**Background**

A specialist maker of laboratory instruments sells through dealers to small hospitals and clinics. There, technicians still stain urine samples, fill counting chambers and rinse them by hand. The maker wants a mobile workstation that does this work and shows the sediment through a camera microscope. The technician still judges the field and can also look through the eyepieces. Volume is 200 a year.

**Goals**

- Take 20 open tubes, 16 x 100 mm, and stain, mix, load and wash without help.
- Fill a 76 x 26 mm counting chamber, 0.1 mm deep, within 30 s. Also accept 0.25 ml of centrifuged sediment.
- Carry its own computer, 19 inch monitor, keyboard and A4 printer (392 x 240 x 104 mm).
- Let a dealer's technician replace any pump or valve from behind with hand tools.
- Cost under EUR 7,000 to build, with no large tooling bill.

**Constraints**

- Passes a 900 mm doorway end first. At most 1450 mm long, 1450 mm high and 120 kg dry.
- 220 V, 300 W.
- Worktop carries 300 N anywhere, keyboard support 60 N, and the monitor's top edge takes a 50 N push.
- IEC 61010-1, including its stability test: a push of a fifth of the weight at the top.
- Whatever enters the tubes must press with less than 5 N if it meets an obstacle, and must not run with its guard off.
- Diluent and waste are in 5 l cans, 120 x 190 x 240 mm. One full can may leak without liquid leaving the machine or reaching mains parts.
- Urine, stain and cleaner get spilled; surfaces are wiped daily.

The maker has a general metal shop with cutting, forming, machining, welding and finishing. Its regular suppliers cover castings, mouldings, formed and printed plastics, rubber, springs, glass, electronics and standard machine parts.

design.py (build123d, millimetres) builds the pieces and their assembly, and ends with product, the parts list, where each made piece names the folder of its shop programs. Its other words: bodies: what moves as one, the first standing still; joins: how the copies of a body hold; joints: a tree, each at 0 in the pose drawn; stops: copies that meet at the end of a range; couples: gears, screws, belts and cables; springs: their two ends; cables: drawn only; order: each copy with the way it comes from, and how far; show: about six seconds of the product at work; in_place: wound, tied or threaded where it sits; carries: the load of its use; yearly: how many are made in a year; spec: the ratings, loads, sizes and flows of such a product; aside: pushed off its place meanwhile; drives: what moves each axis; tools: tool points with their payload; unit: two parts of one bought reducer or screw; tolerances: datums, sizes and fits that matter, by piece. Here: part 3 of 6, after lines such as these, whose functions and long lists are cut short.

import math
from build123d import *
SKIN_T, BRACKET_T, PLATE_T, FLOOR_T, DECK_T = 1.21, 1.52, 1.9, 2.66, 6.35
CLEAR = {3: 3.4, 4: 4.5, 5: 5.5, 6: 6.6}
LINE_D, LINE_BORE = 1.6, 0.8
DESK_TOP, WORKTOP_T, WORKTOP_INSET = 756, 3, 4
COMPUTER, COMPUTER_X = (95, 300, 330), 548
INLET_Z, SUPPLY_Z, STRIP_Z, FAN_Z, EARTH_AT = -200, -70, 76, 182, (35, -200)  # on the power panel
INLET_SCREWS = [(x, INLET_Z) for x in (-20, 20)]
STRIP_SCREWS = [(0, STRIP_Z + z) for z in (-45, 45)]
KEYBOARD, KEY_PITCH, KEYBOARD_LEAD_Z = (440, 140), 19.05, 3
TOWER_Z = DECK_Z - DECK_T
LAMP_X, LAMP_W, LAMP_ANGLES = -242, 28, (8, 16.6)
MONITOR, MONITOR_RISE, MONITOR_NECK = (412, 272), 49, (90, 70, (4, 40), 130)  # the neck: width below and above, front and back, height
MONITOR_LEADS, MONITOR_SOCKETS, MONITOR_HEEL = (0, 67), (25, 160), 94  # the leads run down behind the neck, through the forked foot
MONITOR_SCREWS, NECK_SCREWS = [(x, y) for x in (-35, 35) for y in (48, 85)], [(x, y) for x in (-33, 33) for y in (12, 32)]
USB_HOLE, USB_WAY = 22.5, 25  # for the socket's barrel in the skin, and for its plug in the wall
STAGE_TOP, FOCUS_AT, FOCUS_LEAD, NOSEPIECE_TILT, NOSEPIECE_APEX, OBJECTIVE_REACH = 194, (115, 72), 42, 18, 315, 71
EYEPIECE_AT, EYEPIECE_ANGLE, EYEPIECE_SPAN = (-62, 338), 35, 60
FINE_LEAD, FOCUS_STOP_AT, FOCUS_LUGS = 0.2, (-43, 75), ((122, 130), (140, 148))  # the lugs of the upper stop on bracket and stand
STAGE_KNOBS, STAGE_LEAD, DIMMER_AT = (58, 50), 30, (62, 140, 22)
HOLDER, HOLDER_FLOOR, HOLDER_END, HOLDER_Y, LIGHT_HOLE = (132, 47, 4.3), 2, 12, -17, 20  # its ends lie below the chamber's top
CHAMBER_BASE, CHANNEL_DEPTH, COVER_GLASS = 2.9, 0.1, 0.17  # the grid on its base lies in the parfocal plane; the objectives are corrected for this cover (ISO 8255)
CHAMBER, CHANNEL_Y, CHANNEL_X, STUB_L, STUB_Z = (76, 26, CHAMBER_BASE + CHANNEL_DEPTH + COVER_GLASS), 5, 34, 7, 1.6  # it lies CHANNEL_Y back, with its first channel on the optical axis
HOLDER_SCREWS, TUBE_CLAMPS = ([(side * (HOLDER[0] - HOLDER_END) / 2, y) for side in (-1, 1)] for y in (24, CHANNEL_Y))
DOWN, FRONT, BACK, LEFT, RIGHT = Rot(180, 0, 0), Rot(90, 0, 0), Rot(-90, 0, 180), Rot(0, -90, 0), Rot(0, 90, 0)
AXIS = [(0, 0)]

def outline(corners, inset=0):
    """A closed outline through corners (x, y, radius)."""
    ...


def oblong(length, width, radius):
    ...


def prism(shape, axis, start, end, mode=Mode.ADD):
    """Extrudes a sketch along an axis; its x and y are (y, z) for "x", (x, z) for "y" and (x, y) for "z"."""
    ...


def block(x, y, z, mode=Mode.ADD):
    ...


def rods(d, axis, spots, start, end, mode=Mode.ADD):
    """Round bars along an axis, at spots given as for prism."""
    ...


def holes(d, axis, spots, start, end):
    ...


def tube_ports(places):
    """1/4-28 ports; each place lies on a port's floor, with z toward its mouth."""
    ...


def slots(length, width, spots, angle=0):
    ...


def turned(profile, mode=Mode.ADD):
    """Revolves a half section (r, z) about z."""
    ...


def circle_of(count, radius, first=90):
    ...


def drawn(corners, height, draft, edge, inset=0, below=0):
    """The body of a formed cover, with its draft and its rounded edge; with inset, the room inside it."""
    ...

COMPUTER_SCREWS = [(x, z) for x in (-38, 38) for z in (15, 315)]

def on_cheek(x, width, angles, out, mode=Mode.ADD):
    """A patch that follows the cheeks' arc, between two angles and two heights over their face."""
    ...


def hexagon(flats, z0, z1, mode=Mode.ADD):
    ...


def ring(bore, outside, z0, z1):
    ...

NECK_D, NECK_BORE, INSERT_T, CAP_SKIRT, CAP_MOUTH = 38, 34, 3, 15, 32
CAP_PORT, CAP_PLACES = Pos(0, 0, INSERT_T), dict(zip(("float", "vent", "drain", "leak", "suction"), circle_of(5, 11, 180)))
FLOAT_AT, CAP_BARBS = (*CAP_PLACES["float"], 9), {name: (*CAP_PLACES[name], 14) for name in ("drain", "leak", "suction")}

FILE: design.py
def make_bottle_cap(dip, float_depth=0, barbs=False):
    """An insert that plugs the neck and sits on its rim at z = 0, with a port and a vent above, and a dip tube below. It lifts out with its lines on, and is never turned."""
    plug, flange = NECK_BORE / 2 - 0.1, NECK_D / 2 - 0.5
    with BuildPart() as cap:
        turned([(0.5, 10), (5.5, 10), (5.5, INSERT_T), (flange, INSERT_T), (flange, 0), (plug, 0), (plug, -4), (plug - 0.8, -5), (plug - 1.5, -5), (plug - 1.5, 0), (2, 0), (2, -dip), (1, -dip), (1, 0), (0.5, 0)])
        tube_ports([CAP_PORT])
        holes(3 if barbs else 1.5, "z", [CAP_PLACES["vent"]], 0, INSERT_T)
        if float_depth:
            rods(4, "z", [FLOAT_AT[:2]], -float_depth, 0)
            rods(11, "z", [FLOAT_AT[:2]], 3 - float_depth, 20 - float_depth)
            rods(7, "z", [FLOAT_AT[:2]], INSERT_T, FLOAT_AT[2] + 5)  # two-pin socket for the float's lead
            holes(5.5, "z", [FLOAT_AT[:2]], FLOAT_AT[2], FLOAT_AT[2] + 5)
        if barbs:
            for (x, y, z), d in zip(CAP_BARBS.values(), (6, 6, 3)):
                rods(d, "z", [(x, y)], 0, z)
                holes(2 * d / 3, "z", [(x, y)], 0, z)
    return cap.part


def make_cap_ring():
    """It turns about the insert, and draws that down on the neck's rim."""
    bore, r, top = NECK_D / 2, NECK_D / 2 + 3, 2 * INSERT_T
    with BuildPart() as collar:
        turned([(bore, -CAP_SKIRT), (r, -CAP_SKIRT), (r, top - 1), (r - 1, top), (CAP_MOUTH / 2, top), (CAP_MOUTH / 2, INSERT_T), (bore, INSERT_T)])
        holes(3, "z", circle_of(12, r + 0.7), -CAP_SKIRT, top)
    return collar.part


def make_chamber():
    """Three cemented glass plates; the middle one holds two channels 0.1 deep. A steel stub is bonded into each end of each."""
    length, width, height = CHAMBER
    stubs = [(y, STUB_Z) for y in (-CHANNEL_Y, CHANNEL_Y)]
    with BuildPart() as glass:
        block((-length / 2, length / 2), (-width / 2, width / 2), (0, height))
        prism(slots(2 * CHANNEL_X + 2, 4, [(0, -CHANNEL_Y), (0, CHANNEL_Y)]), "z", CHAMBER_BASE, CHAMBER_BASE + CHANNEL_DEPTH, Mode.SUBTRACT)
        for side in (-1, 1):
            rods(LINE_D, "x", stubs, side * length / 2, side * (length / 2 + STUB_L))
            holes(LINE_BORE, "x", stubs, side * CHANNEL_X, side * (length / 2 + STUB_L))
            holes(1, "z", [(side * CHANNEL_X, y) for y, _ in stubs], STUB_Z - 0.5, CHAMBER_BASE)
    return glass.part


# Bought: mains parts. The panel's outer face lies on z = 0

def make_socket_strip():
    with BuildPart() as strip:
        prism(outline(oblong(50, 120, 4)), "z", -36, 0)
        for k in range(4):
            block((-13, 13), (27 * k - 50, 27 * k - 31), (-36, -33), Mode.SUBTRACT)  # IEC 60320 F outlets
        holes(4, "z", [(x, y - STRIP_Z) for x, y in STRIP_SCREWS], -10, 0)
    return strip.part


def make_lamp_strip():
    step = (LAMP_ANGLES[1] - LAMP_ANGLES[0]) / 5
    with BuildPart() as strip:
        on_cheek(LAMP_X, LAMP_W, LAMP_ANGLES, (0.05, 1))
        for k in range(5):
            on_cheek(LAMP_X, 12, (LAMP_ANGLES[0] + step * (k + 0.3), LAMP_ANGLES[0] + step * (k + 0.7)), (0.5, 1.8))
    return strip.part

def make_usb_socket():
    """Two USB-A receptacles, 12.5 x 5.1 and 10 deep, in a barrel behind the plate."""
    with BuildPart() as socket:
        prism(outline(oblong(26, 60, 4)), "z", 0, 3)
        rods(USB_HOLE - 1, "z", AXIS, -14, 0)
        for y in (-4.2, 4.2):
            block((-6.25, 6.25), (y - 2.55, y + 2.55), (-7, 3), Mode.SUBTRACT)
            block((-5.5, 5.5), (y + 0.3, y + 2.1), (-7, 2))
    return socket.part


# Bought: computer, monitor, keyboard and printer

def make_computer():
    """Its rear face lies on z = 0."""
    width, depth, height = COMPUTER
    with BuildPart() as case:
        prism(Pos(0, height / 2) * outline(oblong(width, height, 3)), "z", -depth, 0)
        for k in range(6):
            block((-26, -10), (150 + 20 * k, 160 + 20 * k), (-8, 0), Mode.SUBTRACT)
        prism(slots(26, 3, [(14, 150 + 8 * k) for k in range(15)]), "z", -1, 0, Mode.SUBTRACT)
        block((-12, 12), (50, 68), (-14, 0), Mode.SUBTRACT)
        holes(4, "z", COMPUTER_SCREWS, -9, 0)
    return case.part


SCREEN_X, SCREEN_Z, MONITOR_FOOT = (13 - MONITOR[0] / 2, MONITOR[0] / 2 - 13), (MONITOR_RISE + 20, MONITOR_RISE + MONITOR[1] - 13), TOWER_Z - DESK_TOP
SOCKET_FLOOR, NECK_Z, NECK_THREAD = 26, MONITOR_FOOT + DECK_T, 12


def make_monitor_case():
    middle = MONITOR_RISE + MONITOR[1] / 2
    with BuildPart() as case:
        prism(Pos(0, middle) * outline(oblong(*MONITOR, 3)), "y", -12, 10)
        add(Pos(0, 10, middle) * BACK * drawn(oblong(MONITOR[0] - 60, MONITOR[1] - 60, 45), 26, 35, 10))
        block(SCREEN_X, (-12, -8), SCREEN_Z, Mode.SUBTRACT)
        for side, size in ((-1, (24.6, 16.6)), (1, (34, 16))):  # IEC 60320 C14 and VGA
            prism(Pos(side * MONITOR_SOCKETS[0], MONITOR_SOCKETS[1]) * outline(oblong(*size, 2)), "y", SOCKET_FLOOR, MONITOR_LEADS[1], Mode.SUBTRACT)
    return case.part


def make_monitor_screen():
    with BuildPart() as screen:
        block((SCREEN_X[0] + 1.2, SCREEN_X[1] - 1.2), (-10, -8), (SCREEN_Z[0] + 1.2, SCREEN_Z[1] - 1.2))
    return screen.part


def make_monitor_neck():
    """Its steel core is tapped from below, for the screws of a base."""
    below, above, (front, back), height = MONITOR_NECK
    with BuildPart() as neck:
        for z, width in ((NECK_Z, below), (height, above)):
            with BuildSketch(Plane.XY.offset(z)):
                with Locations((0, (front + back) / 2)):
                    RectangleRounded(width, back - front, 6)
        loft()
        add(make_monitor_case(), mode=Mode.SUBTRACT)
        holes(4, "z", NECK_SCREWS, NECK_Z, NECK_Z + NECK_THREAD)
    return neck.part


KEYBOARD_TILT = 4.5


def make_keyboard():
    length, depth = KEYBOARD
    with BuildPart() as keyboard:
        prism(outline(oblong(length, depth, 6)), "z", 0, 40)
        deck = Plane((0, 0, 22), x_dir=(1, 0, 0), z_dir=(0, -math.tan(math.radians(KEYBOARD_TILT)), 1))
        split(bisect_by=deck, keep=Keep.BOTTOM)
        with BuildSketch(deck):
            with Locations(*[(KEY_PITCH * (i - 10.9 + 0.4 * (i > 14) + 0.4 * (i > 17)), KEY_PITCH * (j - 2.6 + 0.3 * (j > 4))) for i in range(22) for j in range(6) if j or not 3 < i < 10]):
                Rectangle(15, 15)
            with Locations((KEY_PITCH * -4.4, KEY_PITCH * -2.6)):
                Rectangle(5 * KEY_PITCH + 15, 15)
        extrude(amount=8)
    return keyboard.part


def make_mouse():
    return drawn(oblong(105, 60, 29), 30, 6, 20)


def make_desk_pad():
    with BuildPart() as pad:
        prism(outline(oblong(150, 140, 6)), "z", 0, 2)
    return pad.part


PRINTER = (392, 240, 104)


def make_printer():
    width, depth, height = PRINTER
    with BuildPart() as printer:
        prism(Pos(0, depth / 2) * outline(oblong(width, depth, 28)), "z", 0, height)
        fillet(printer.faces().sort_by(Axis.Z)[-1].edges(), 9)
        fillet(printer.faces().sort_by(Axis.Z)[0].edges(), 6)
        block((-125, 135), (0, 30), (10, 14), Mode.SUBTRACT)  # paper comes out here
        block((-width / 2, width / 2), (128, 129), (height - 2, height), Mode.SUBTRACT)  # the lid's seam
        block((-96, 140), (190, 225), (height - 20, height), Mode.SUBTRACT)
        prism(outline([(100, height + 1, 0.1), (135, height - 6, 20), (width / 2 + 1, height - 6, 1), (width / 2 + 1, height + 1, 1)]), "y", 0, 34, Mode.SUBTRACT)  # the dip by which the lid is lifted
        prism(Pos(0, depth / 2) * (outline(oblong(width + 2, depth + 2, 28)) - outline(oblong(width, depth, 28), 1)), "z", height - 17, height - 16, Mode.SUBTRACT)  # the seam under the top shell
        holes(26, "y", [(150, 28)], 0, 1.5)
        rods(20, "y", [(150, 28)], -1.5, 1.5)  # power key
    return printer.part


def make_paper_support():
    width, depth, height = PRINTER
    with BuildPart() as support:
        add(Pos(22, 205, height - 22) * Rot(-16, 0, 0) * FRONT * drawn([(-116, 0, 2), (116, 0, 2), (110, 175, 14), (-110, 175, 14)], 6, 0, 1.5))
        split(bisect_by=Plane.XY.offset(height - 20))
    return support.part


# Bought: the microscope and its camera

SCOPE_PLAN = [(-56, -70, 52), (56, -70, 52), (56, 60, 60), (78, 120, 30), (78, 186, 20), (-78, 186, 20), (-78, 120, 30), (-56, 60, 60)]
ARM_ROWS = [(30, 82, 180, 47), (110, 82, 172, 42), (190, 82, 165, 40), (232, 72, 153, 39), (262, 50, 136, 39), (286, 26, 112, 39)]  # height, front, back, half width
NOSEPIECE = Pos(0, 0, NOSEPIECE_APEX) * Rot(180 - NOSEPIECE_TILT, 0, 0)
OBJECTIVES = [(Rot(0, 0, 90 * k) * Rot(NOSEPIECE_TILT, 0, 0) * Pos(0, 0, OBJECTIVE_REACH), length) for k, length in enumerate((37.7, 44.2, 28, 43))]  # 10x, 40x, 4x, 20x; 45 parfocal, the 40x with 0.63 of working distance
EYEPIECES = Pos(0, *EYEPIECE_AT) * Rot(90 - EYEPIECE_ANGLE, 0, 0)
FOCUS_RANGE, STAGE_X, STAGE_Y, FOCUS_RACK = (-14.8, 0.2), 37.5, 15, (55, 160)  # the stop screw is locked 0.2 above focus, with the 40x still 0.33 off the glass
STAGE_UNDER, PHOTO_Y, CAMERA_Z = STAGE_TOP - 14, 10, 396
CAMERA_PLUG = (-10, 34, 15)  # where the lead leaves its plug on the camera's back


def make_scope_foot():
    with BuildPart() as foot:
        prism(outline(SCOPE_PLAN, 4), "z", 0, 10)
    return foot.part


def make_scope_stand():
    with BuildPart() as stand:
        for z, front, back, half in ARM_ROWS:
            with BuildSketch(Plane.XY.offset(z)):
                with Locations((0, (front + back) / 2)):
                    RectangleRounded(2 * half, back - front, 14)
        loft()
        add(Pos(0, 0, 10) * drawn(SCOPE_PLAN, 30, 5, 8))
        add(Pos(0, 34, 12) * drawn(oblong(109, 205, 52), 64, 3, 9))
        prism(Pos(0, 25) * outline(oblong(82, 130, 38)), "z", 272, 286)
        rods(40, "x", [FOCUS_AT], -53.5, 53.5)
        rods(4, "x", [(20, 279)], 0, 58)  # the head's lock screw
        rods(9, "x", [(20, 279)], 56, 64)
        holes(41, "z", [DIMMER_AT[:2]], DIMMER_AT[2], DIMMER_AT[2] + 6.5)
        add(NOSEPIECE * ring(0, 84, 46, 80), mode=Mode.SUBTRACT)
        block((-40, 40), (60, 82), (100, 200), Mode.SUBTRACT)
        block((-6.1, 6.1), (80, FOCUS_AT[0] - 5.5), (FOCUS_RACK[0] + FOCUS_RANGE[0], FOCUS_RACK[1] + 1), Mode.SUBTRACT)
        block((-48, -37), (70, 96), FOCUS_LUGS[1])
        holes(4, "z", [FOCUS_STOP_AT], *FOCUS_LUGS[1])
        holes(12.1, "x", [FOCUS_AT], -60, 60)
    return stand.part


def make_brightness_wheel():
    with BuildPart() as wheel:
        rods(40, "z", AXIS, 0, 6)
        holes(2, "z", circle_of(30, 20.4), 0, 6)
    return wheel.part


def make_scope_lamp():
    with BuildPart() as lamp:
        turned([(0, 76), (27, 76), (27, 104), (24, 108), (18, 108), (18, 104), (0, 105)])
    return lamp.part


def make_focus_knobs():
    """The coarse pair, on a hollow pinion."""
    half = [(6, 54), (24, 54), (28, 58), (27, 78), (24, 81), (2.05, 81)]
    with BuildPart() as knobs:
        turned([(r, -z) for r, z in half[::-1]] + half)
    return knobs.part


def make_fine_focus_knobs():
    """Their shaft runs through the pinion."""
    half = [(2, 81.05), (15, 81.05), (15, 100), (12, 104), (0, 104)]
    with BuildPart() as knobs:
        turned([(r, -z) for r, z in half[::-1]] + half)
    return knobs.part


STOP_TIP = FOCUS_LUGS[0][1] + FOCUS_RANGE[1]


def make_focus_stop():
    """The microscope's upper stop: an M4 thumb screw with its lock nut."""
    seat = FOCUS_LUGS[1][1]
    with BuildPart() as stop:
        rods(4, "z", AXIS, STOP_TIP, seat + 6)
        hexagon(7, seat, seat + 3.2)
        rods(9, "z", AXIS, seat + 6, seat + 10)
    return stop.part


def make_stage_bracket():
    """With the condenser, its knob and centring screws, and the racks for focus and stage."""
    with BuildPart() as bracket:
        prism(Pos(0, 21) * outline(oblong(70, 121.6, 12)), "z", STAGE_UNDER - 14, STAGE_UNDER)
        turned([(0, 126), (17, 126), (23, 132), (23, 146), (29, 148), (29, 156), (23, 158), (23, STAGE_UNDER - 14), (0, STAGE_UNDER - 14)])
        block((-30, 30), (40, 81.8), (122, STAGE_UNDER - 14))
        block((-48, -30), (70, 80), FOCUS_LUGS[0])
        rods(8, "x", [(52, 140)], -42, -30)
        rods(28, "x", [(52, 140)], -56, -42)
        block((-6, 6), (81, 100), (125, FOCUS_RACK[1]))
        block((-6, 6), (100, FOCUS_AT[0] - 6.1), FOCUS_RACK)
        block((-10, 10), (32, 42), (STAGE_UNDER, STAGE_UNDER + 4))
        block((30, STAGE_KNOBS[0] - 5.1), (STAGE_KNOBS[1] - 20, STAGE_KNOBS[1] + 20), (STAGE_UNDER - 6, STAGE_UNDER))
        with Locations(Rot(0, 0, -45), Rot(0, 0, -135)):
            rods(3, "x", [(0, 152)], 20, 40)
            rods(8, "x", [(0, 152)], 38, 45)
        holes(20, "z", AXIS, 126, STAGE_UNDER)
    return bracket.part


def make_stage():
    with BuildPart() as stage:
        prism(outline(oblong(132, 124, 8)), "z", STAGE_UNDER, STAGE_TOP)
        prism(slots(54, 24, AXIS, 90), "z", STAGE_UNDER, STAGE_TOP, Mode.SUBTRACT)
        block((-10.05, 10.05), (32 - STAGE_Y, 42 + STAGE_Y), (STAGE_UNDER, STAGE_UNDER + 4.1), Mode.SUBTRACT)
        block((-15 - STAGE_X, 15 + STAGE_X), (44.95, 53.05), (STAGE_TOP - 4.1, STAGE_TOP), Mode.SUBTRACT)
        holes(5.1, "z", [STAGE_KNOBS], STAGE_UNDER, STAGE_TOP)
        holes(9.2, "z", [STAGE_KNOBS], STAGE_TOP - 4, STAGE_TOP)
    return stage.part


def make_stage_y_knob():
    """The upper of two coaxial knobs, on a hollow pinion."""
    with BuildPart() as knob:
        turned([(2.55, 138), (12, 138), (12, 155), (5, 155), (5, STAGE_UNDER - 0.1), (2.55, STAGE_UNDER - 0.1)])
    return knob.part


def make_stage_x_knob():
    with BuildPart() as knob:
        turned([(0, 116), (9.5, 116), (9.5, 138), (2.5, 138), (2.5, STAGE_TOP - 4), (4.5, STAGE_TOP - 4), (4.5, STAGE_TOP - 0.1), (0, STAGE_TOP - 0.1)])
    return knob.part


HOLDER_Z = STAGE_TOP + 0.1
SLIDE_EAR = HOLDER_Z + HOLDER[2]


def make_stage_slide():
    back = HOLDER_Y + HOLDER[1] + 0.2
    with BuildPart() as slide:
        block((-HOLDER[0] / 2, 78), (back, 62), (STAGE_TOP, SLIDE_EAR + 2))
        block((-15, 15), (45, 53), (STAGE_TOP - 4, STAGE_TOP))
        for x, y in HOLDER_SCREWS:
            block((x - 6, x + 6), (y - 5, back), (SLIDE_EAR, SLIDE_EAR + 2))
        holes(CLEAR[3], "z", HOLDER_SCREWS, SLIDE_EAR, SLIDE_EAR + 2)
    return slide.part


def make_nosepiece_race():
    with BuildPart() as race:
        turned([(6.05, 46), (42, 46), (42, 53), (6.05, 53)])
    return race.part


def make_nosepiece():
    with BuildPart() as turret:
        turned([(0, 47), (6, 47), (6, 53.1), (40, 53.1), (40, 60), (38, 62.3), (6, 72.7), (0, 72.7)])
        for place, _ in OBJECTIVES:
            add(place * ring(0, 20.32, -4, 5), mode=Mode.SUBTRACT)  # RMS thread
    return turret.part


def objective(length):
    with BuildPart() as lens:
        turned([(0, -4), (10.16, -4), (10.16, 0), (11.5, 0.5), (11.5, 10), (10.5, 11), (10.5, length - 8), (8, length - 4), (2.5, length), (0, length)])
    return lens.part


def make_objectives():
    with BuildPart() as lenses:
        for place, length in OBJECTIVES:
            add(place * objective(length))
    return lenses.part


def make_binocular():
    with BuildPart() as body:
        add(EYEPIECES * Pos(0, 0, -20) * drawn(oblong(136, 48, 14), 32, 4, 4))
        with Locations(EYEPIECES):
            block((-0.5, 0.5), (-24, 24), (10, 12), Mode.SUBTRACT)  # between the eyepieces' slides
    return body.part


def make_eyepiece():
    with BuildPart() as tube:
        turned([(0, 12), (16, 12), (16, 36), (14, 38), (14, 58), (15, 59), (15, 76), (13, 78), (9, 78), (9, 74), (0, 74)])
    return tube.part


def make_scope_head():
    with BuildPart() as head:
        for z, y, size in ((286, 4, (96, 104, 36)), (298, -4, (116, 136, 28)), (314, -6, (122, 146, 20))):
            with BuildSketch(Plane.XY.offset(z)):
                with Locations((0, y)):
                    RectangleRounded(*size)
        loft()
        add(Pos(0, 6, 314) * drawn(oblong(88, 104, 16), 38, 6, 6))
        add(make_binocular(), mode=Mode.SUBTRACT)
    return head.part


def make_camera_adapter():
    with BuildPart() as adapter:
        turned([(0, 352), (20, 352), (20, 364), (15, 366), (15, 382), (19, 384), (19, CAMERA_Z), (12.7, CAMERA_Z), (12.7, CAMERA_Z + 4), (0, CAMERA_Z + 4)])  # C-mount, 1 inch x 32
        rods(5, "x", [(0, 388)], -25, 0)
    return adapter.part


def make_camera():
    with BuildPart() as camera:
        prism(outline(oblong(66, 52, 4)), "z", 0, 130)
        chamfer(camera.faces().sort_by(Axis.Z)[0].edges(), 3)
        holes(25.4, "z", AXIS, 0, 4)
        block((-20, 20), (-26, -24.5), (88, 114), Mode.SUBTRACT)
        rods(6, "y", [(-12, 106), (12, 106), (12, 96), (0, 96)], -26.5, -24.5)  # menu keys
        rods(4, "y", [(-12, 36), (10, 36)], -26.8, -26)
        for side in (-1, 1):
            block((side * 32, side * 33), (-0.5, 0.5), (3, 130), Mode.SUBTRACT)  # the case's seam
        block((31, 33), (4, 18), (75, 118), Mode.SUBTRACT)  # switch bank
        rods(10, "z", [(-19, -8)], 130, 143)  # BNC socket
        rods(7, "z", [(-19, -8)], 143, 153)
        rods(11, "z", [(18, 8)], 130, 133)  # power jack
        holes(5.5, "z", [(18, 8)], 124, 133)
        rods(12, "y", [CAMERA_PLUG[::2]], 26, CAMERA_PLUG[1])  # keyed socket for video and 12 V, with its plug
    return camera.part


# Bought: units as their data sheets give them

IEC_INLET_W = 50  # overall width
IEC_INLET_H = 36  # overall height
IEC_INLET_CORE = 31  # width of the flange without its screw lugs
IEC_INLET_T = 3  # flange thickness
IEC_INLET_CUT_W = 27.5  # cut-out width
IEC_INLET_CUT_H = 32  # cut-out height
IEC_INLET_CUT_R = 2  # largest corner radius of the cut-out
IEC_INLET_SCREW = 3.4  # screw hole, countersunk for M3
IEC_INLET_INLET_Y = 5  # middle of the inlet above the middle of the cut-out
IEC_INLET_FUSE_Y = -10.2  # middle of the fuse drawer
IEC_INLET_BEHIND = 24  # depth of the body behind the panel's outside
IEC_INLET_TAB = 6.3  # tab width, 0.8 thick
IEC_INLET_TAB_L = 8  # tab length


def make_inlet():
    floor = IEC_INLET_T - 16.5  # the pins stand on it
    pins = [(-7, IEC_INLET_INLET_Y - 2), (7, IEC_INLET_INLET_Y - 2), (0, IEC_INLET_INLET_Y + 2)]
    with BuildPart() as inlet:
        with BuildSketch():
            RectangleRounded(IEC_INLET_CORE, IEC_INLET_H, 2)
            SlotOverall(IEC_INLET_W, 10)
        extrude(amount=IEC_INLET_T)
        with BuildSketch():
            RectangleRounded(IEC_INLET_CUT_W - 0.4, IEC_INLET_CUT_H - 0.4, IEC_INLET_CUT_R + 0.3)
        extrude(amount=-IEC_INLET_BEHIND)
        with BuildSketch(Plane.XY.offset(IEC_INLET_T)):
            with Locations((0, IEC_INLET_INLET_Y)):
                Polygon((-12.3, -8.3), (12.3, -8.3), (12.3, 3.3), (7.3, 8.3), (-7.3, 8.3), (-12.3, 3.3), align=None)
        extrude(amount=-16.5, mode=Mode.SUBTRACT)
        with Locations(*[(x, y, floor - 0.5) for x, y in pins]):
            Box(2, 4, 15.5, align=(Align.CENTER, Align.CENTER, Align.MIN))
        with Locations(*[(x, y, -IEC_INLET_BEHIND) for x, y in pins]):
            Box(0.8, IEC_INLET_TAB, 2 * IEC_INLET_TAB_L)
        with Locations(*[(x, 0, IEC_INLET_T) for x, _ in INLET_SCREWS]):
            CounterSinkHole(IEC_INLET_SCREW / 2, 3.36, counter_sink_angle=90)
        with BuildSketch(Plane.XY.offset(IEC_INLET_T)):
            with Locations((0, IEC_INLET_FUSE_Y)):
                Rectangle(24, 8)
                Rectangle(23, 7, mode=Mode.SUBTRACT)
            with Locations((0, IEC_INLET_FUSE_Y + 3)):
                Rectangle(7, 2)  # notch to pull the drawer out
        extrude(amount=-1.5, mode=Mode.SUBTRACT)
    return inlet.part


LIT_ROCKER_SWITCH_L = 32  # rim length, in front of the panel
LIT_ROCKER_SWITCH_W = 25  # rim width
LIT_ROCKER_SWITCH_RIM = 2.2  # rim thickness
LIT_ROCKER_SWITCH_CUT_L = 30.2  # cut-out length
LIT_ROCKER_SWITCH_CUT_W = 22.2  # cut-out width
LIT_ROCKER_SWITCH_PANEL_MIN = 0.8  # thinnest panel
LIT_ROCKER_SWITCH_PANEL_MAX = 3  # thickest panel
LIT_ROCKER_SWITCH_DEPTH = 17  # body depth behind the panel's front, without the tabs
LIT_ROCKER_SWITCH_TILT = 8  # tilt of the rocker to either side
LIT_ROCKER_SWITCH_TAB_W = 6.3  # width of the push-on tabs
LIT_ROCKER_SWITCH_TAB_L = 9  # length of the tabs
LIT_ROCKER_SWITCH_TABS = [[0, -5.5], [0, 5.5], [10, -5.5], [10, 5.5]]  # tabs' places, x and y


def make_lit_rocker_switch_housing():
    with BuildPart() as housing:
        with Locations((0, 0, LIT_ROCKER_SWITCH_RIM / 2)):
            Box(LIT_ROCKER_SWITCH_L, LIT_ROCKER_SWITCH_W, LIT_ROCKER_SWITCH_RIM)
        fillet(housing.edges().filter_by(Axis.Z), 1)
        chamfer(housing.faces().sort_by(Axis.Z)[-1].edges(), 0.5)
        with Locations((0, 0, -LIT_ROCKER_SWITCH_DEPTH / 2)):
            Box(LIT_ROCKER_SWITCH_CUT_L - 0.3, LIT_ROCKER_SWITCH_CUT_W - 0.3, LIT_ROCKER_SWITCH_DEPTH)
        with BuildSketch(Plane.XZ):  # snap wedges at both ends; their slopes take every panel thickness
            end = LIT_ROCKER_SWITCH_CUT_L / 2
            Polygon((end - 0.2, -LIT_ROCKER_SWITCH_PANEL_MIN), (end + 0.1, -LIT_ROCKER_SWITCH_PANEL_MIN), (end + 0.6, -LIT_ROCKER_SWITCH_PANEL_MAX), (end - 0.2, -LIT_ROCKER_SWITCH_DEPTH * 0.65), align=None)
            mirror(about=Plane.YZ)
        extrude(amount=LIT_ROCKER_SWITCH_CUT_W * 0.22, both=True)
        with Locations((0, 0, -2.5 - LIT_ROCKER_SWITCH_L / 10)):  # well for the rocker
            Box(LIT_ROCKER_SWITCH_CUT_L - 2.3, LIT_ROCKER_SWITCH_CUT_W - 1.7, LIT_ROCKER_SWITCH_L, align=(Align.CENTER, Align.CENTER, Align.MIN), mode=Mode.SUBTRACT)
        with Locations(Location((0, 0, LIT_ROCKER_SWITCH_RIM / 2), (90, 0, 0))):
            Cylinder(0.65, LIT_ROCKER_SWITCH_CUT_W - 0.8, mode=Mode.SUBTRACT)  # the rocker's pivots snap in here
        with Locations(*[(x, y, -LIT_ROCKER_SWITCH_DEPTH - LIT_ROCKER_SWITCH_TAB_L / 2) for x, y in LIT_ROCKER_SWITCH_TABS]):
            Box(0.8, LIT_ROCKER_SWITCH_TAB_W, LIT_ROCKER_SWITCH_TAB_L)
        with Locations(*[Location((x, y, -LIT_ROCKER_SWITCH_DEPTH - LIT_ROCKER_SWITCH_TAB_L * 0.6), (0, 90, 0)) for x, y in LIT_ROCKER_SWITCH_TABS]):
            Cylinder(LIT_ROCKER_SWITCH_TAB_W / 7, 2, mode=Mode.SUBTRACT)
    return housing.part


def make_lit_rocker_switch_rocker():
    r, slope = LIT_ROCKER_SWITCH_CUT_L / 2 - 1.3, math.tan(math.radians(LIT_ROCKER_SWITCH_TILT))
    top = LIT_ROCKER_SWITCH_RIM / 2 + 0.3  # height of the V's bottom above the pivot
    with BuildPart() as level:
        with BuildSketch(Plane.XZ):
            Circle(r)
            Polygon((0, top), (r, top + r * slope), (r, -2), (-r, -2), (-r, top + r * slope), align=None, mode=Mode.INTERSECT)
        extrude(amount=LIT_ROCKER_SWITCH_CUT_W / 2 - 1, both=True)
        with Locations(Location((0, 0, 0), (90, 0, 0))):
            Cylinder(0.6, LIT_ROCKER_SWITCH_CUT_W - 0.9)
        with BuildSketch(Plane(Location((0.55 * r, 0, top + 0.55 * r * slope), (0, -LIT_ROCKER_SWITCH_TILT, 0)))):
            Rectangle(r * 0.4, 0.6)  # I: on
        extrude(amount=-0.2, mode=Mode.SUBTRACT)
        with BuildSketch(Plane(Location((-0.55 * r, 0, top + 0.55 * r * slope), (0, LIT_ROCKER_SWITCH_TILT, 0)))):
            Circle(r * 0.2)  # O: off
            Circle(r * 0.2 - 0.5, mode=Mode.SUBTRACT)
        extrude(amount=-0.2, mode=Mode.SUBTRACT)
    with BuildPart() as rocker:
        with Locations(Location((0, 0, LIT_ROCKER_SWITCH_RIM / 2), (0, -LIT_ROCKER_SWITCH_TILT, 0))):
            add(level.part)
    return rocker.part


POWER_SUPPLY_ENCLOSED_L = 159  # length
POWER_SUPPLY_ENCLOSED_W = 97  # width
POWER_SUPPLY_ENCLOSED_H = 30  # height
POWER_SUPPLY_ENCLOSED_HOLES = [[-58.5, -38.5], [-58.5, 38.5], [58.5, -38.5], [58.5, 38.5]]  # threaded holes in the base, x and y
POWER_SUPPLY_ENCLOSED_THREAD = 3  # their thread
POWER_SUPPLY_ENCLOSED_SCREW_IN = 2  # how deep a screw may enter the base
POWER_SUPPLY_ENCLOSED_ENDS = 7  # screw terminals
POWER_SUPPLY_ENCLOSED_PITCH = 9.5  # terminals, centre to centre
POWER_SUPPLY_ENCLOSED_STEP = 17  # length of the terminals' end
POWER_SUPPLY_ENCLOSED_VENTS = [16, 10]  # ventilation holes along and across
POWER_SUPPLY_ENCLOSED_VENT_X = -8.5  # middle of the ventilation holes
POWER_SUPPLY_ENCLOSED_FAN = []  # fan diameter; none if it cools by itself


def make_power_supply_enclosed_supply():
    edge = POWER_SUPPLY_ENCLOSED_L / 2 - POWER_SUPPLY_ENCLOSED_STEP  # the cover ends here, the terminals begin
    side = -POWER_SUPPLY_ENCLOSED_W / 2 + 3 + POWER_SUPPLY_ENCLOSED_ENDS * POWER_SUPPLY_ENCLOSED_PITCH / 2  # middle of the terminals
    low = Align.CENTER, Align.CENTER, Align.MIN
    with BuildPart() as supply:
        with Locations((-POWER_SUPPLY_ENCLOSED_STEP / 2, 0, 0)):
            Box(POWER_SUPPLY_ENCLOSED_L - POWER_SUPPLY_ENCLOSED_STEP, POWER_SUPPLY_ENCLOSED_W, POWER_SUPPLY_ENCLOSED_H, align=low)
        Box(POWER_SUPPLY_ENCLOSED_L, POWER_SUPPLY_ENCLOSED_W, 1.5, align=low)
        with Locations((edge + POWER_SUPPLY_ENCLOSED_STEP / 2 - 1, side, 0)):
            Box(POWER_SUPPLY_ENCLOSED_STEP - 2, POWER_SUPPLY_ENCLOSED_ENDS * POWER_SUPPLY_ENCLOSED_PITCH + 1.5, POWER_SUPPLY_ENCLOSED_H - 13, align=low)
        with Locations(*[(edge + POWER_SUPPLY_ENCLOSED_STEP / 2 - 1, side + (k - POWER_SUPPLY_ENCLOSED_ENDS / 2) * POWER_SUPPLY_ENCLOSED_PITCH, 0) for k in range(POWER_SUPPLY_ENCLOSED_ENDS + 1)]):
            Box(POWER_SUPPLY_ENCLOSED_STEP - 2, 1.5, POWER_SUPPLY_ENCLOSED_H - 5, align=low)
        with Locations(*[(edge + POWER_SUPPLY_ENCLOSED_STEP / 2, side + (k + 0.5 - POWER_SUPPLY_ENCLOSED_ENDS / 2) * POWER_SUPPLY_ENCLOSED_PITCH, POWER_SUPPLY_ENCLOSED_H - 13) for k in range(POWER_SUPPLY_ENCLOSED_ENDS)]):
            Cylinder(POWER_SUPPLY_ENCLOSED_PITCH * 0.35, 2.5, align=low)  # terminal screws
        with Locations(*[(edge + POWER_SUPPLY_ENCLOSED_STEP / 2, side + (k + 0.5 - POWER_SUPPLY_ENCLOSED_ENDS / 2) * POWER_SUPPLY_ENCLOSED_PITCH, POWER_SUPPLY_ENCLOSED_H - 10.5) for k in range(POWER_SUPPLY_ENCLOSED_ENDS)]):
            Box(POWER_SUPPLY_ENCLOSED_PITCH * 0.6, 1, 1.6, mode=Mode.SUBTRACT)
        with Locations(Location((edge, POWER_SUPPLY_ENCLOSED_W / 2 - 5, POWER_SUPPLY_ENCLOSED_H / 2), (0, 90, 0))):
            Cylinder(2.5, 4, align=low)  # trims the output voltage
        with Locations((POWER_SUPPLY_ENCLOSED_VENT_X, 0, POWER_SUPPLY_ENCLOSED_H)):
            with GridLocations(8, 8, *POWER_SUPPLY_ENCLOSED_VENTS):
                Cylinder(2.5, 2, mode=Mode.SUBTRACT)
        for fan in POWER_SUPPLY_ENCLOSED_FAN:
            with BuildSketch(Plane.XY.offset(POWER_SUPPLY_ENCLOSED_H)):
                with Locations((-POWER_SUPPLY_ENCLOSED_L / 2 + fan / 2 + 8, 0)):
                    for r in (1, 0.78, 0.56):
                        Circle(r * fan / 2)
                        Circle(r * fan / 2 - 4, mode=Mode.SUBTRACT)
                    Rectangle(fan, 3, mode=Mode.SUBTRACT)
                    Rectangle(3, fan, mode=Mode.SUBTRACT)
            extrude(amount=-1, mode=Mode.SUBTRACT)
        with Locations(*[(x, y, 0) for x, y in POWER_SUPPLY_ENCLOSED_HOLES]):
            Cylinder(POWER_SUPPLY_ENCLOSED_THREAD / 2, POWER_SUPPLY_ENCLOSED_SCREW_IN, align=low, mode=Mode.SUBTRACT)
    return supply.part


def make_power_supply_enclosed_terminal_cover():
    edge = POWER_SUPPLY_ENCLOSED_L / 2 - POWER_SUPPLY_ENCLOSED_STEP
    with BuildPart() as cover:
        with Locations((edge + 0.3, -POWER_SUPPLY_ENCLOSED_W / 2 + 3 + POWER_SUPPLY_ENCLOSED_ENDS * POWER_SUPPLY_ENCLOSED_PITCH / 2, POWER_SUPPLY_ENCLOSED_H - 0.5)):
            Box(POWER_SUPPLY_ENCLOSED_STEP - 0.3, POWER_SUPPLY_ENCLOSED_ENDS * POWER_SUPPLY_ENCLOSED_PITCH + 1.5, 1.2, align=(Align.MIN, Align.CENTER, Align.MAX))
        with Locations((POWER_SUPPLY_ENCLOSED_L / 2, -POWER_SUPPLY_ENCLOSED_W / 2 + 3 + POWER_SUPPLY_ENCLOSED_ENDS * POWER_SUPPLY_ENCLOSED_PITCH / 2, POWER_SUPPLY_ENCLOSED_H - 0.5)):
            Box(1.2, POWER_SUPPLY_ENCLOSED_ENDS * POWER_SUPPLY_ENCLOSED_PITCH + 1.5, 7, align=(Align.MAX, Align.CENTER, Align.MAX))
    return cover.part


BALL_BEARING_SLIDE_H = 35  # height of the slide
BALL_BEARING_SLIDE_L = 300  # length, shut
BALL_BEARING_SLIDE_DEEP = 12.7  # thickness, from cabinet to drawer
BALL_BEARING_SLIDE_T = 1.0  # steel thickness
BALL_BEARING_SLIDE_BALL = 3.2  # ball diameter
BALL_BEARING_SLIDE_MH = 28  # height of the middle rail
BALL_BEARING_SLIDE_DH = 21  # height of the drawer rail
BALL_BEARING_SLIDE_CX = [37, 165, 261]  # screw holes of the cabinet rail, back from the front end
BALL_BEARING_SLIDE_DX = [35, 150, 265]  # screw holes of the drawer rail, back from the front end
BALL_BEARING_SLIDE_HOLE = 4.5  # screw hole


def ball_bearing_slide_helper(height, web, lip, turned, back, front):
    low = min(web, lip)
    with BuildPart() as rail:
        with BuildSketch(Plane.YZ.offset(back)):
            with Locations((0, low)):
                Rectangle(height, abs(lip - web), align=(Align.CENTER, Align.MIN))
            with Locations((0, low + (BALL_BEARING_SLIDE_T if web < lip else -BALL_BEARING_SLIDE_T))):
                Rectangle(height - 2 * BALL_BEARING_SLIDE_T - 2 * turned, abs(lip - web), align=(Align.CENTER, Align.MIN), mode=Mode.SUBTRACT)
            with Locations((0, (web + lip) / 2)):
                Rectangle(height - 2 * BALL_BEARING_SLIDE_T, abs(lip - web) - 2 * BALL_BEARING_SLIDE_T, mode=Mode.SUBTRACT)  # the edges turn in over the balls
        extrude(amount=front - back)
        fillet(rail.edges().filter_by(Axis.X).group_by(Axis.Z)[0 if web < lip else -1], BALL_BEARING_SLIDE_T)
    return rail.part


def make_ball_bearing_slide_cabinet_rail():
    with BuildPart() as rail:
        add(ball_bearing_slide_helper(BALL_BEARING_SLIDE_H, 0, BALL_BEARING_SLIDE_DEEP - 1.8, 1.5, -BALL_BEARING_SLIDE_L, 0))
        with Locations(*[Location((-BALL_BEARING_SLIDE_L / 2, s * (BALL_BEARING_SLIDE_H + BALL_BEARING_SLIDE_MH - 2 * BALL_BEARING_SLIDE_T) / 4, 7.6), (0, 90, 0)) for s in (-1, 1)]):
            Cylinder(BALL_BEARING_SLIDE_BALL / 2 + 0.05, BALL_BEARING_SLIDE_L + 1, mode=Mode.SUBTRACT)  # the balls' tracks
        with Locations((-BALL_BEARING_SLIDE_L + BALL_BEARING_SLIDE_T / 2, 0, 0)):
            Box(BALL_BEARING_SLIDE_T, BALL_BEARING_SLIDE_H / 3, BALL_BEARING_SLIDE_DEEP - 3, align=(Align.CENTER, Align.CENTER, Align.MIN))  # the stop at the back
        with Locations(*[(-x, 0, BALL_BEARING_SLIDE_T) for x in BALL_BEARING_SLIDE_CX]):
            Hole(BALL_BEARING_SLIDE_HOLE / 2)
        with BuildSketch():
            with Locations(*[(-x - 16, 0) for x in BALL_BEARING_SLIDE_CX[:2]]):
                SlotOverall(10, BALL_BEARING_SLIDE_HOLE, rotation=90)
        extrude(amount=BALL_BEARING_SLIDE_T, mode=Mode.SUBTRACT)  # to set the height
    return rail.part


def make_ball_bearing_slide_middle_rail():
    with BuildPart() as rail:
        add(ball_bearing_slide_helper(BALL_BEARING_SLIDE_MH, 3.4, BALL_BEARING_SLIDE_DEEP - 1.4, 1.5, 3 - BALL_BEARING_SLIDE_L, -1))
        with Locations(*[(-x, 0, 4) for x in BALL_BEARING_SLIDE_CX]):
            Hole(5)  # lets the cabinet's screws through
        with Locations(*[Location((-0.74 * BALL_BEARING_SLIDE_L, s * (BALL_BEARING_SLIDE_H + BALL_BEARING_SLIDE_MH - 2 * BALL_BEARING_SLIDE_T) / 4, 7.6), (0, 90, 0)) for s in (-1, 1)]):
            Cylinder(BALL_BEARING_SLIDE_BALL / 2, 0.44 * BALL_BEARING_SLIDE_L)
        with Locations(*[Location((-0.26 * BALL_BEARING_SLIDE_L, s * (BALL_BEARING_SLIDE_MH + BALL_BEARING_SLIDE_DH - 2 * BALL_BEARING_SLIDE_T) / 4, 7.6), (0, 90, 0)) for s in (-1, 1)]):
            Cylinder(BALL_BEARING_SLIDE_BALL / 2, 0.44 * BALL_BEARING_SLIDE_L)  # the inner rows
    return rail.part


def make_ball_bearing_slide_drawer_rail():
    with BuildPart() as rail:
        add(ball_bearing_slide_helper(BALL_BEARING_SLIDE_DH, BALL_BEARING_SLIDE_DEEP, 5.2, 0, 3 - BALL_BEARING_SLIDE_L, 0))
        with Locations(*[Location((-BALL_BEARING_SLIDE_L / 2, s * (BALL_BEARING_SLIDE_MH + BALL_BEARING_SLIDE_DH - 2 * BALL_BEARING_SLIDE_T) / 4, 7.6), (0, 90, 0)) for s in (-1, 1)]):
            Cylinder(BALL_BEARING_SLIDE_BALL / 2 + 0.05, BALL_BEARING_SLIDE_L + 1, mode=Mode.SUBTRACT)
        with Locations(*[(-x, 0, BALL_BEARING_SLIDE_DEEP) for x in BALL_BEARING_SLIDE_DX]):
            Hole(BALL_BEARING_SLIDE_HOLE / 2)
    return rail.part


WELD_ON_HINGE_L = 50  # length
WELD_ON_HINGE_D = 10  # barrel diameter
WELD_ON_HINGE_PIN = 6  # pin diameter
WELD_ON_HINGE_LIFT = 18  # height that the door lifts to come off
WELD_ON_HINGE_RING = 1  # thickness of the brass ring between the halves


def weld_on_hinge_helper(side):
    """Half a barrel with its rounded end; side -1 is the lower half."""
    long = (WELD_ON_HINGE_L - WELD_ON_HINGE_RING) / 2
    with BuildPart() as half:
        with Locations(Location((0, side * (WELD_ON_HINGE_L - long) / 2, WELD_ON_HINGE_D / 2), (90, 0, 0))):
            Cylinder(WELD_ON_HINGE_D / 2, long)
        fillet(half.edges().filter_by(GeomType.CIRCLE).sort_by(lambda e: side * e.center().Y)[-1], WELD_ON_HINGE_D * 0.36)
    return half.part


def make_weld_on_hinge_lower_half():
    with BuildPart() as half:
        add(weld_on_hinge_helper(-1))
        with Locations(Location((0, (WELD_ON_HINGE_LIFT - WELD_ON_HINGE_RING) / 2, WELD_ON_HINGE_D / 2), (90, 0, 0))):
            Cylinder(WELD_ON_HINGE_PIN / 2, WELD_ON_HINGE_LIFT + WELD_ON_HINGE_RING)
        chamfer(half.edges().filter_by(GeomType.CIRCLE).sort_by(Axis.Y)[-1], WELD_ON_HINGE_PIN * 0.15)
    return half.part


def make_weld_on_hinge_upper_half():
    with BuildPart() as half:
        add(weld_on_hinge_helper(1))
        with Locations(Location((0, WELD_ON_HINGE_LIFT / 2, WELD_ON_HINGE_D / 2), (90, 0, 0))):
            Cylinder(WELD_ON_HINGE_PIN / 2 + 0.1, WELD_ON_HINGE_LIFT + 2, mode=Mode.SUBTRACT)
    return half.part


def make_weld_on_hinge_ring():
    with BuildPart() as ring:
        with Locations(Location((0, 0, WELD_ON_HINGE_D / 2), (90, 0, 0))):
            Cylinder(WELD_ON_HINGE_D / 2, WELD_ON_HINGE_RING - 0.04)
            Cylinder(WELD_ON_HINGE_PIN / 2 + 0.1, WELD_ON_HINGE_RING, mode=Mode.SUBTRACT)
    return ring.part


CAM_LOCK_D = 19  # barrel's thread
CAM_LOCK_FLAT = 16  # barrel across its two flats
CAM_LOCK_L = 16  # barrel length under the head
CAM_LOCK_HEAD = 23  # head diameter
CAM_LOCK_HEADH = 2.5  # head height
CAM_LOCK_PLUG = 13  # plug diameter
CAM_LOCK_AF = 22  # nut across flats
CAM_LOCK_NUT = 3  # nut thickness
CAM_LOCK_DOOR = PLATE_T  # door thickness that the nut is drawn for
CAM_LOCK_CAM = 35  # cam length from the plug's axis
CAM_LOCK_CAMW = 16  # cam width
CAM_LOCK_CAMT = 2  # cam thickness
CAM_LOCK_OFFSET = 0  # cam's tip stands back from its root by; turned over, it stands forward
CAM_LOCK_SCREW = 8  # cam screw's head, across flats
CAM_LOCK_KEYW = 7.5  # key blade width
CAM_LOCK_KEYL = 16  # key blade length in the plug


def make_cam_lock_barrel():
    with BuildPart() as barrel:
        Cylinder(CAM_LOCK_D / 2, CAM_LOCK_L, align=(Align.CENTER, Align.CENTER, Align.MAX))
        Box(CAM_LOCK_D, CAM_LOCK_FLAT, 2 * CAM_LOCK_L, mode=Mode.INTERSECT)
        Cylinder(CAM_LOCK_HEAD / 2, CAM_LOCK_HEADH, align=(Align.CENTER, Align.CENTER, Align.MIN))
        chamfer(barrel.edges().group_by(Axis.Z)[-1], 0.4 * CAM_LOCK_HEADH)
        Cylinder(CAM_LOCK_PLUG / 2 + 0.05, 3 * CAM_LOCK_L, mode=Mode.SUBTRACT)
    return barrel.part


def make_cam_lock_plug():
    root = -CAM_LOCK_L - 0.2  # the cam's near side
    with BuildPart() as plug:
        with Locations((0, 0, CAM_LOCK_HEADH)):
            Cylinder(CAM_LOCK_PLUG / 2, CAM_LOCK_HEADH + CAM_LOCK_L + 0.2, align=(Align.CENTER, Align.CENTER, Align.MAX))
            Box(2.3, CAM_LOCK_KEYW + 0.3, 2 * CAM_LOCK_KEYL + 1, mode=Mode.SUBTRACT)  # keyway
        with BuildSketch(Plane.XY.offset(root - CAM_LOCK_CAMT)):
            Circle(CAM_LOCK_CAMW / 2)
            Rectangle(CAM_LOCK_CAMW / 2 + 4, CAM_LOCK_CAMW, align=(Align.MIN, Align.CENTER))
        extrude(amount=CAM_LOCK_CAMT)
        with Locations((CAM_LOCK_CAMW / 2 + 2, 0, root)):  # the step of an offset cam
            Box(CAM_LOCK_CAMT, CAM_LOCK_CAMW, CAM_LOCK_OFFSET + CAM_LOCK_CAMT, align=(Align.MIN, Align.CENTER, Align.MAX))
        with Locations((CAM_LOCK_CAMW / 2 + 2, 0, root - CAM_LOCK_OFFSET)):
            Box(CAM_LOCK_CAM - CAM_LOCK_CAMW / 2 - 2, CAM_LOCK_CAMW, CAM_LOCK_CAMT, align=(Align.MIN, Align.CENTER, Align.MAX))
        fillet(plug.edges().filter_by(Axis.Z).group_by(Axis.X)[-1], 3)
        with BuildSketch(Plane.XY.offset(root - 5.5)):
            RegularPolygon(CAM_LOCK_SCREW / 2, 6, major_radius=False)
        extrude(amount=5.5 - CAM_LOCK_CAMT)  # the cam's screw
    return plug.part


def make_cam_lock_nut():
    with BuildPart() as nut:
        with BuildSketch(Plane.XY.offset(-CAM_LOCK_DOOR - CAM_LOCK_NUT)):
            RegularPolygon(CAM_LOCK_AF / 2, 6, major_radius=False)
            Circle(CAM_LOCK_D / 2 + 0.05, mode=Mode.SUBTRACT)
        extrude(amount=CAM_LOCK_NUT)
    return nut.part


FAN_S = 80  # side of the square frame
FAN_T = 25  # depth of the frame
FAN_P = 71.5  # pitch of the four screw holes
FAN_HOLE = 4.3  # screw hole
FAN_FL = 4  # thickness of each of the two flanges
FAN_BORE = 76.4  # air duct's inner diameter
FAN_HUB = 35  # rotor hub's diameter
FAN_BLADES = 7  # blades
FAN_ARMS = 4  # struts that hold the motor
FAN_ARM = 3  # depth of the struts
FAN_WIRE = 1.4  # lead's outer diameter

def make_fan_frame():
    with BuildPart() as frame:
        with BuildSketch(Plane.XY, Plane.XY.offset(FAN_T - FAN_FL)):
            RectangleRounded(FAN_S, FAN_S, (FAN_S - FAN_P) * 0.42)
        extrude(amount=FAN_FL)
        with Locations((0, 0, FAN_T / 2)):
            Cylinder(FAN_S / 2 - 0.2, FAN_T)
            Cylinder(FAN_BORE / 2, FAN_T, mode=Mode.SUBTRACT)
        with Locations((0, 0, FAN_ARM / 2)):
            Cylinder(FAN_HUB / 2, FAN_ARM)  # motor's base, with the circuit board inside
        reach = (FAN_BORE + 1 - FAN_HUB) / 2 + 1
        for k in range(FAN_ARMS):
            with Locations(Location((0, 0, 0), (0, 0, 360 / FAN_ARMS * k - 90)) * Location((FAN_HUB / 2 - 1 + reach / 2, 0, FAN_ARM / 2))):
                Box(reach, 2 * FAN_WIRE + 1.4, FAN_ARM)
        with Locations(*[(x, y, FAN_T / 2) for x in (-FAN_P / 2, FAN_P / 2) for y in (-FAN_P / 2, FAN_P / 2)]):
            Cylinder(FAN_HOLE / 2, FAN_T, mode=Mode.SUBTRACT)
        with Locations((0, -FAN_HUB / 2 + 1 - FAN_S / 2, FAN_WIRE / 2)):
            Box(2 * FAN_WIRE + 0.1, FAN_S, FAN_WIRE + 0.1, mode=Mode.SUBTRACT)  # the leads' channel, out through the flange
    return frame.part


def make_fan_rotor():
    low, high = FAN_ARM + 0.4, FAN_T - 0.5
    tall, tip = high - low - 0.8, FAN_BORE / 2 - 0.012 * FAN_S - 0.1
    with BuildPart() as blade:
        for r, lean in ((FAN_HUB / 2 - 0.6, 48), (tip + 2, 28)):
            c, s = math.cos(math.radians(lean)), math.sin(math.radians(lean))
            half = tall / s / 2 * 0.94
            with BuildSketch(Plane((r, 0, (low + high) / 2), (0, c, s), (1, 0, 0))):
                with BuildLine():
                    ThreePointArc((-half, 0), (0, half * 0.14 + 0.5 + FAN_S / 150), (half, 0))
                    ThreePointArc((half, 0), (0, half * 0.14), (-half, 0))
                make_face()
        loft()
        with Locations((0, 0, (low + high) / 2)):
            Cylinder(tip, high - low, mode=Mode.INTERSECT)
    with BuildPart() as rotor:
        with Locations((0, 0, (low + high) / 2)):
            Cylinder(FAN_HUB / 2, high - low)
        fillet(rotor.edges().group_by(Axis.Z)[-1], FAN_HUB * 0.04)
        for k in range(FAN_BLADES):
            add(blade.part.rotate(Axis.Z, 360 / FAN_BLADES * k))
    return rotor.part


RING_TERMINAL_BARE_HOLE = 4.3  # hole in the palm
RING_TERMINAL_BARE_B = 8  # palm width
RING_TERMINAL_BARE_T = 1.6  # palm thickness
RING_TERMINAL_BARE_L = 18  # length overall
RING_TERMINAL_BARE_TUBE = 4.2  # tube diameter
RING_TERMINAL_BARE_INNER = 2.6  # tube bore
RING_TERMINAL_BARE_BARREL = 7  # tube length for the crimp


def make_ring_terminal_bare_lug():
    end = RING_TERMINAL_BARE_L - RING_TERMINAL_BARE_B / 2
    with BuildPart() as lug:
        with BuildSketch():
            Circle(RING_TERMINAL_BARE_B / 2)
            with Locations((RING_TERMINAL_BARE_B / 4, 0)):
                Rectangle(RING_TERMINAL_BARE_B / 2 + 0.2, RING_TERMINAL_BARE_B)
            Circle(RING_TERMINAL_BARE_HOLE / 2, mode=Mode.SUBTRACT)
        extrude(amount=RING_TERMINAL_BARE_T)
        with BuildSketch(Plane.YZ.offset(RING_TERMINAL_BARE_B / 2)):  # the flat palm opens into the tube
            with Locations((0, RING_TERMINAL_BARE_T / 2)):
                RectangleRounded(RING_TERMINAL_BARE_B, RING_TERMINAL_BARE_T, 0.2 * RING_TERMINAL_BARE_T)
        with BuildSketch(Plane.YZ.offset(end - RING_TERMINAL_BARE_BARREL)):
            with Locations((0, RING_TERMINAL_BARE_TUBE / 2)):
                RectangleRounded(RING_TERMINAL_BARE_TUBE, RING_TERMINAL_BARE_TUBE, RING_TERMINAL_BARE_TUBE / 2 - 0.02)  # as good as round
        loft()
        with BuildSketch(Plane.YZ.offset(end - RING_TERMINAL_BARE_BARREL)):
            with Locations((0, RING_TERMINAL_BARE_TUBE / 2)):
                Circle(RING_TERMINAL_BARE_TUBE / 2)
        extrude(amount=RING_TERMINAL_BARE_BARREL)
        with BuildSketch(Plane.YZ.offset(end)):
            with Locations((0, RING_TERMINAL_BARE_TUBE / 2)):
                Circle(RING_TERMINAL_BARE_INNER / 2)
        extrude(amount=-RING_TERMINAL_BARE_BARREL, mode=Mode.SUBTRACT)
        with Locations((end - RING_TERMINAL_BARE_BARREL + 1.3, 0, RING_TERMINAL_BARE_TUBE)):
            Cylinder(0.8, RING_TERMINAL_BARE_TUBE, mode=Mode.SUBTRACT)  # to see that the wire is home
    return lug.part


P_CLIP_NYLON_D = 12  # diameter of the cable or bundle that it holds
P_CLIP_NYLON_W = 10  # width of the band
P_CLIP_NYLON_T = 1.2  # thickness of the band
P_CLIP_NYLON_BEND = 1  # inner radius of the upper leg's bend
P_CLIP_NYLON_HOLE = 4.4  # screw hole
P_CLIP_NYLON_HX = 14.0  # from the cable's axis to the screw
P_CLIP_NYLON_END = 19.0  # from the cable's axis to the legs' end


def make_p_clip_nylon_band(d=P_CLIP_NYLON_D, screw_at=P_CLIP_NYLON_HX, end=P_CLIP_NYLON_END):
    r, b = d / 2 + P_CLIP_NYLON_T / 2, P_CLIP_NYLON_BEND + P_CLIP_NYLON_T / 2  # to the middle of the band: the loop, the upper leg's bend
    zl, zu = r + P_CLIP_NYLON_T / 2, 1.5 * P_CLIP_NYLON_T + 0.2
    fall = math.asin((zl - zu - b) / (r + b))
    xb = (r + b) * math.cos(fall)
    deg = math.degrees(fall)
    with BuildPart() as band:
        with BuildLine(Plane.XZ) as path:
            Line((end, P_CLIP_NYLON_T / 2), (0, P_CLIP_NYLON_T / 2))
            CenterArc((0, zl), r, -90, -270 - deg)
            CenterArc((xb, zu + b), b, 180 - deg, 90 + deg)
            Line((xb, zu), (end, zu))
        with BuildSketch(Plane(origin=(end, 0, P_CLIP_NYLON_T / 2), x_dir=(0, 1, 0), z_dir=(-1, 0, 0))):
            Rectangle(P_CLIP_NYLON_W, P_CLIP_NYLON_T)
        sweep(path=path.line)
        with Locations((screw_at, 0)):
            Cylinder(P_CLIP_NYLON_HOLE / 2, 10, mode=Mode.SUBTRACT)
        fillet(band.edges().filter_by(Axis.Z).group_by(Axis.X)[-1], 0.4 * P_CLIP_NYLON_W)  # the legs' rounded ends
    return band.part


CABLE_TIE_BUNDLE = 20  # diameter of the bundle that it is drawn round
CABLE_TIE_W = 7.6  # strap width
CABLE_TIE_T = 1.6  # strap thickness
CABLE_TIE_HEAD_L = 11.8  # head length, along the strap
CABLE_TIE_HEAD_W = 12  # width over all, across the head or its screw eye
CABLE_TIE_HEAD_H = 7.6  # head height, outward from the bundle


def make_cable_tie_tie():
    r = CABLE_TIE_BUNDLE / 2
    with BuildPart() as tie:
        with Locations((-r - CABLE_TIE_T / 2, 0, -r - CABLE_TIE_HEAD_H / 2)):
            Box(CABLE_TIE_HEAD_L, CABLE_TIE_HEAD_W, CABLE_TIE_HEAD_H)
            fillet(tie.edges().filter_by(Axis.Z), CABLE_TIE_HEAD_L / 5)
            fillet(tie.faces().sort_by(Axis.Z)[0].edges(), CABLE_TIE_T / 3)
            Box(CABLE_TIE_T * 2, CABLE_TIE_W + 0.6, CABLE_TIE_HEAD_H, mode=Mode.SUBTRACT)  # the slot for the tail
            Box(CABLE_TIE_T, CABLE_TIE_W, CABLE_TIE_HEAD_H)  # the tail, cut flush
        with BuildSketch(Plane.XZ):  # the strap leaves the head sideways and comes back down into it
            Circle(r + CABLE_TIE_T)
            with Locations((-(r + CABLE_TIE_T) / 2, -(r + CABLE_TIE_T) / 2)):
                Rectangle(r + CABLE_TIE_T, r + CABLE_TIE_T)
            Circle(r, mode=Mode.SUBTRACT)
            with Locations((-r / 2, -r / 2)):
                Rectangle(r, r, mode=Mode.SUBTRACT)
        extrude(amount=CABLE_TIE_W / 2, both=True)
    return tie.part


STEPPER_NEMA_S = 42.3  # side of the square flange
STEPPER_NEMA_L = 40  # body length behind the flange's face
STEPPER_NEMA_P = 31  # pitch of the four screw holes
STEPPER_NEMA_HOLE = 3  # screw hole: thread's diameter (NEMA 8 to 17, tapped) or through hole (23, 34)
STEPPER_NEMA_DEEP = 4.5  # depth of the screw hole
STEPPER_NEMA_PILOT = 22  # centring boss's diameter
STEPPER_NEMA_PH = 2  # centring boss's height
STEPPER_NEMA_D = 5  # shaft diameter
STEPPER_NEMA_SL = 24  # shaft's length from the flange's face
STEPPER_NEMA_FLAT = 4.5  # from the flat, or the keyway's floor, to the shaft's far side; equal to D if round
STEPPER_NEMA_CUT = 5  # width of the flat or keyway
STEPPER_NEMA_CL = 15  # length of the flat or keyway from the shaft's end
STEPPER_NEMA_FRONT = 8  # front end cap's thickness
STEPPER_NEMA_REAR = 9  # rear end cap's thickness
STEPPER_NEMA_CH = 4.5  # chamfer of the four corners
STEPPER_NEMA_HEAD = 0  # room cut in the corners for screw heads, radius; 0 if the holes are tapped
STEPPER_NEMA_WIRE = 1.2  # lead's outer diameter


def stepper_nema_helper(top, tall):
    """A length of the body behind the flange, with room for the screw heads."""
    with BuildPart() as block:
        with Locations((0, 0, top - tall / 2)):
            Box(STEPPER_NEMA_S, STEPPER_NEMA_S, tall)
        chamfer(block.edges().filter_by(Axis.Z), STEPPER_NEMA_CH)
        if STEPPER_NEMA_HEAD:
            for a in (45, 135, 225, 315):
                with Locations(Location((0, 0, 0), (0, 0, a)) * Location((STEPPER_NEMA_P * 0.7071, 0, top - tall / 2))):
                    Cylinder(STEPPER_NEMA_HEAD, tall, mode=Mode.SUBTRACT)
                    Box(STEPPER_NEMA_S, 2 * STEPPER_NEMA_HEAD, tall, align=(Align.MIN, Align.CENTER, Align.CENTER), mode=Mode.SUBTRACT)
    return block.part


def make_stepper_nema_caps():
    with BuildPart() as caps:
        with Locations((0, 0, -STEPPER_NEMA_FRONT / 2)):
            Box(STEPPER_NEMA_S, STEPPER_NEMA_S, STEPPER_NEMA_FRONT)
        chamfer(caps.edges().filter_by(Axis.Z), STEPPER_NEMA_CH)
        with Locations((0, 0, STEPPER_NEMA_PH / 2)):
            Cylinder(STEPPER_NEMA_PILOT / 2, STEPPER_NEMA_PH)
        with Locations((0, 0, STEPPER_NEMA_PH)):
            Hole(STEPPER_NEMA_D / 2 + 0.1, STEPPER_NEMA_PH + STEPPER_NEMA_FRONT - 1)
            CounterBoreHole(STEPPER_NEMA_D / 2 + 0.1, STEPPER_NEMA_D * 0.9, 0.6, STEPPER_NEMA_PH + 1)  # shallow recess in front of the bearing
        with Locations(*[(x, y, 0) for x in (-STEPPER_NEMA_P / 2, STEPPER_NEMA_P / 2) for y in (-STEPPER_NEMA_P / 2, STEPPER_NEMA_P / 2)]):
            Hole(STEPPER_NEMA_HOLE / 2, STEPPER_NEMA_DEEP)
        add(stepper_nema_helper(STEPPER_NEMA_REAR - STEPPER_NEMA_L, STEPPER_NEMA_REAR))
        with Locations((0, -STEPPER_NEMA_S / 2, STEPPER_NEMA_REAR * 0.6 - STEPPER_NEMA_L)):
            Box(4 * STEPPER_NEMA_WIRE + 1.5, 4, STEPPER_NEMA_WIRE + 1.5, mode=Mode.SUBTRACT)  # where the leads come out
        if not STEPPER_NEMA_HEAD:
            with Locations(*[(x, y, -STEPPER_NEMA_L + 0.6) for x in (-STEPPER_NEMA_P / 2, STEPPER_NEMA_P / 2) for y in (-STEPPER_NEMA_P / 2, STEPPER_NEMA_P / 2)]):
                Cylinder((STEPPER_NEMA_S - STEPPER_NEMA_P) / 4, 1.2, mode=Mode.SUBTRACT)  # the case screws' heads lie in these
    return caps.part


def make_stepper_nema_stator():
    return stepper_nema_helper(-STEPPER_NEMA_FRONT, STEPPER_NEMA_L - STEPPER_NEMA_FRONT - STEPPER_NEMA_REAR)


def make_stepper_nema_shaft():
    low = 1.2 - STEPPER_NEMA_FRONT
    with BuildPart() as shaft:
        with Locations((0, 0, (STEPPER_NEMA_SL + low) / 2)):
            Cylinder(STEPPER_NEMA_D / 2, STEPPER_NEMA_SL - low)
        chamfer(shaft.edges().group_by(Axis.Z)[-1], 0.06 * STEPPER_NEMA_D)
        if STEPPER_NEMA_FLAT < STEPPER_NEMA_D:
            with Locations((0, STEPPER_NEMA_FLAT - STEPPER_NEMA_D / 2, STEPPER_NEMA_SL - STEPPER_NEMA_CL / 2)):
                Box(STEPPER_NEMA_CUT, STEPPER_NEMA_D, STEPPER_NEMA_CL, align=(Align.CENTER, Align.MIN, Align.CENTER), mode=Mode.SUBTRACT)
    return shaft.part
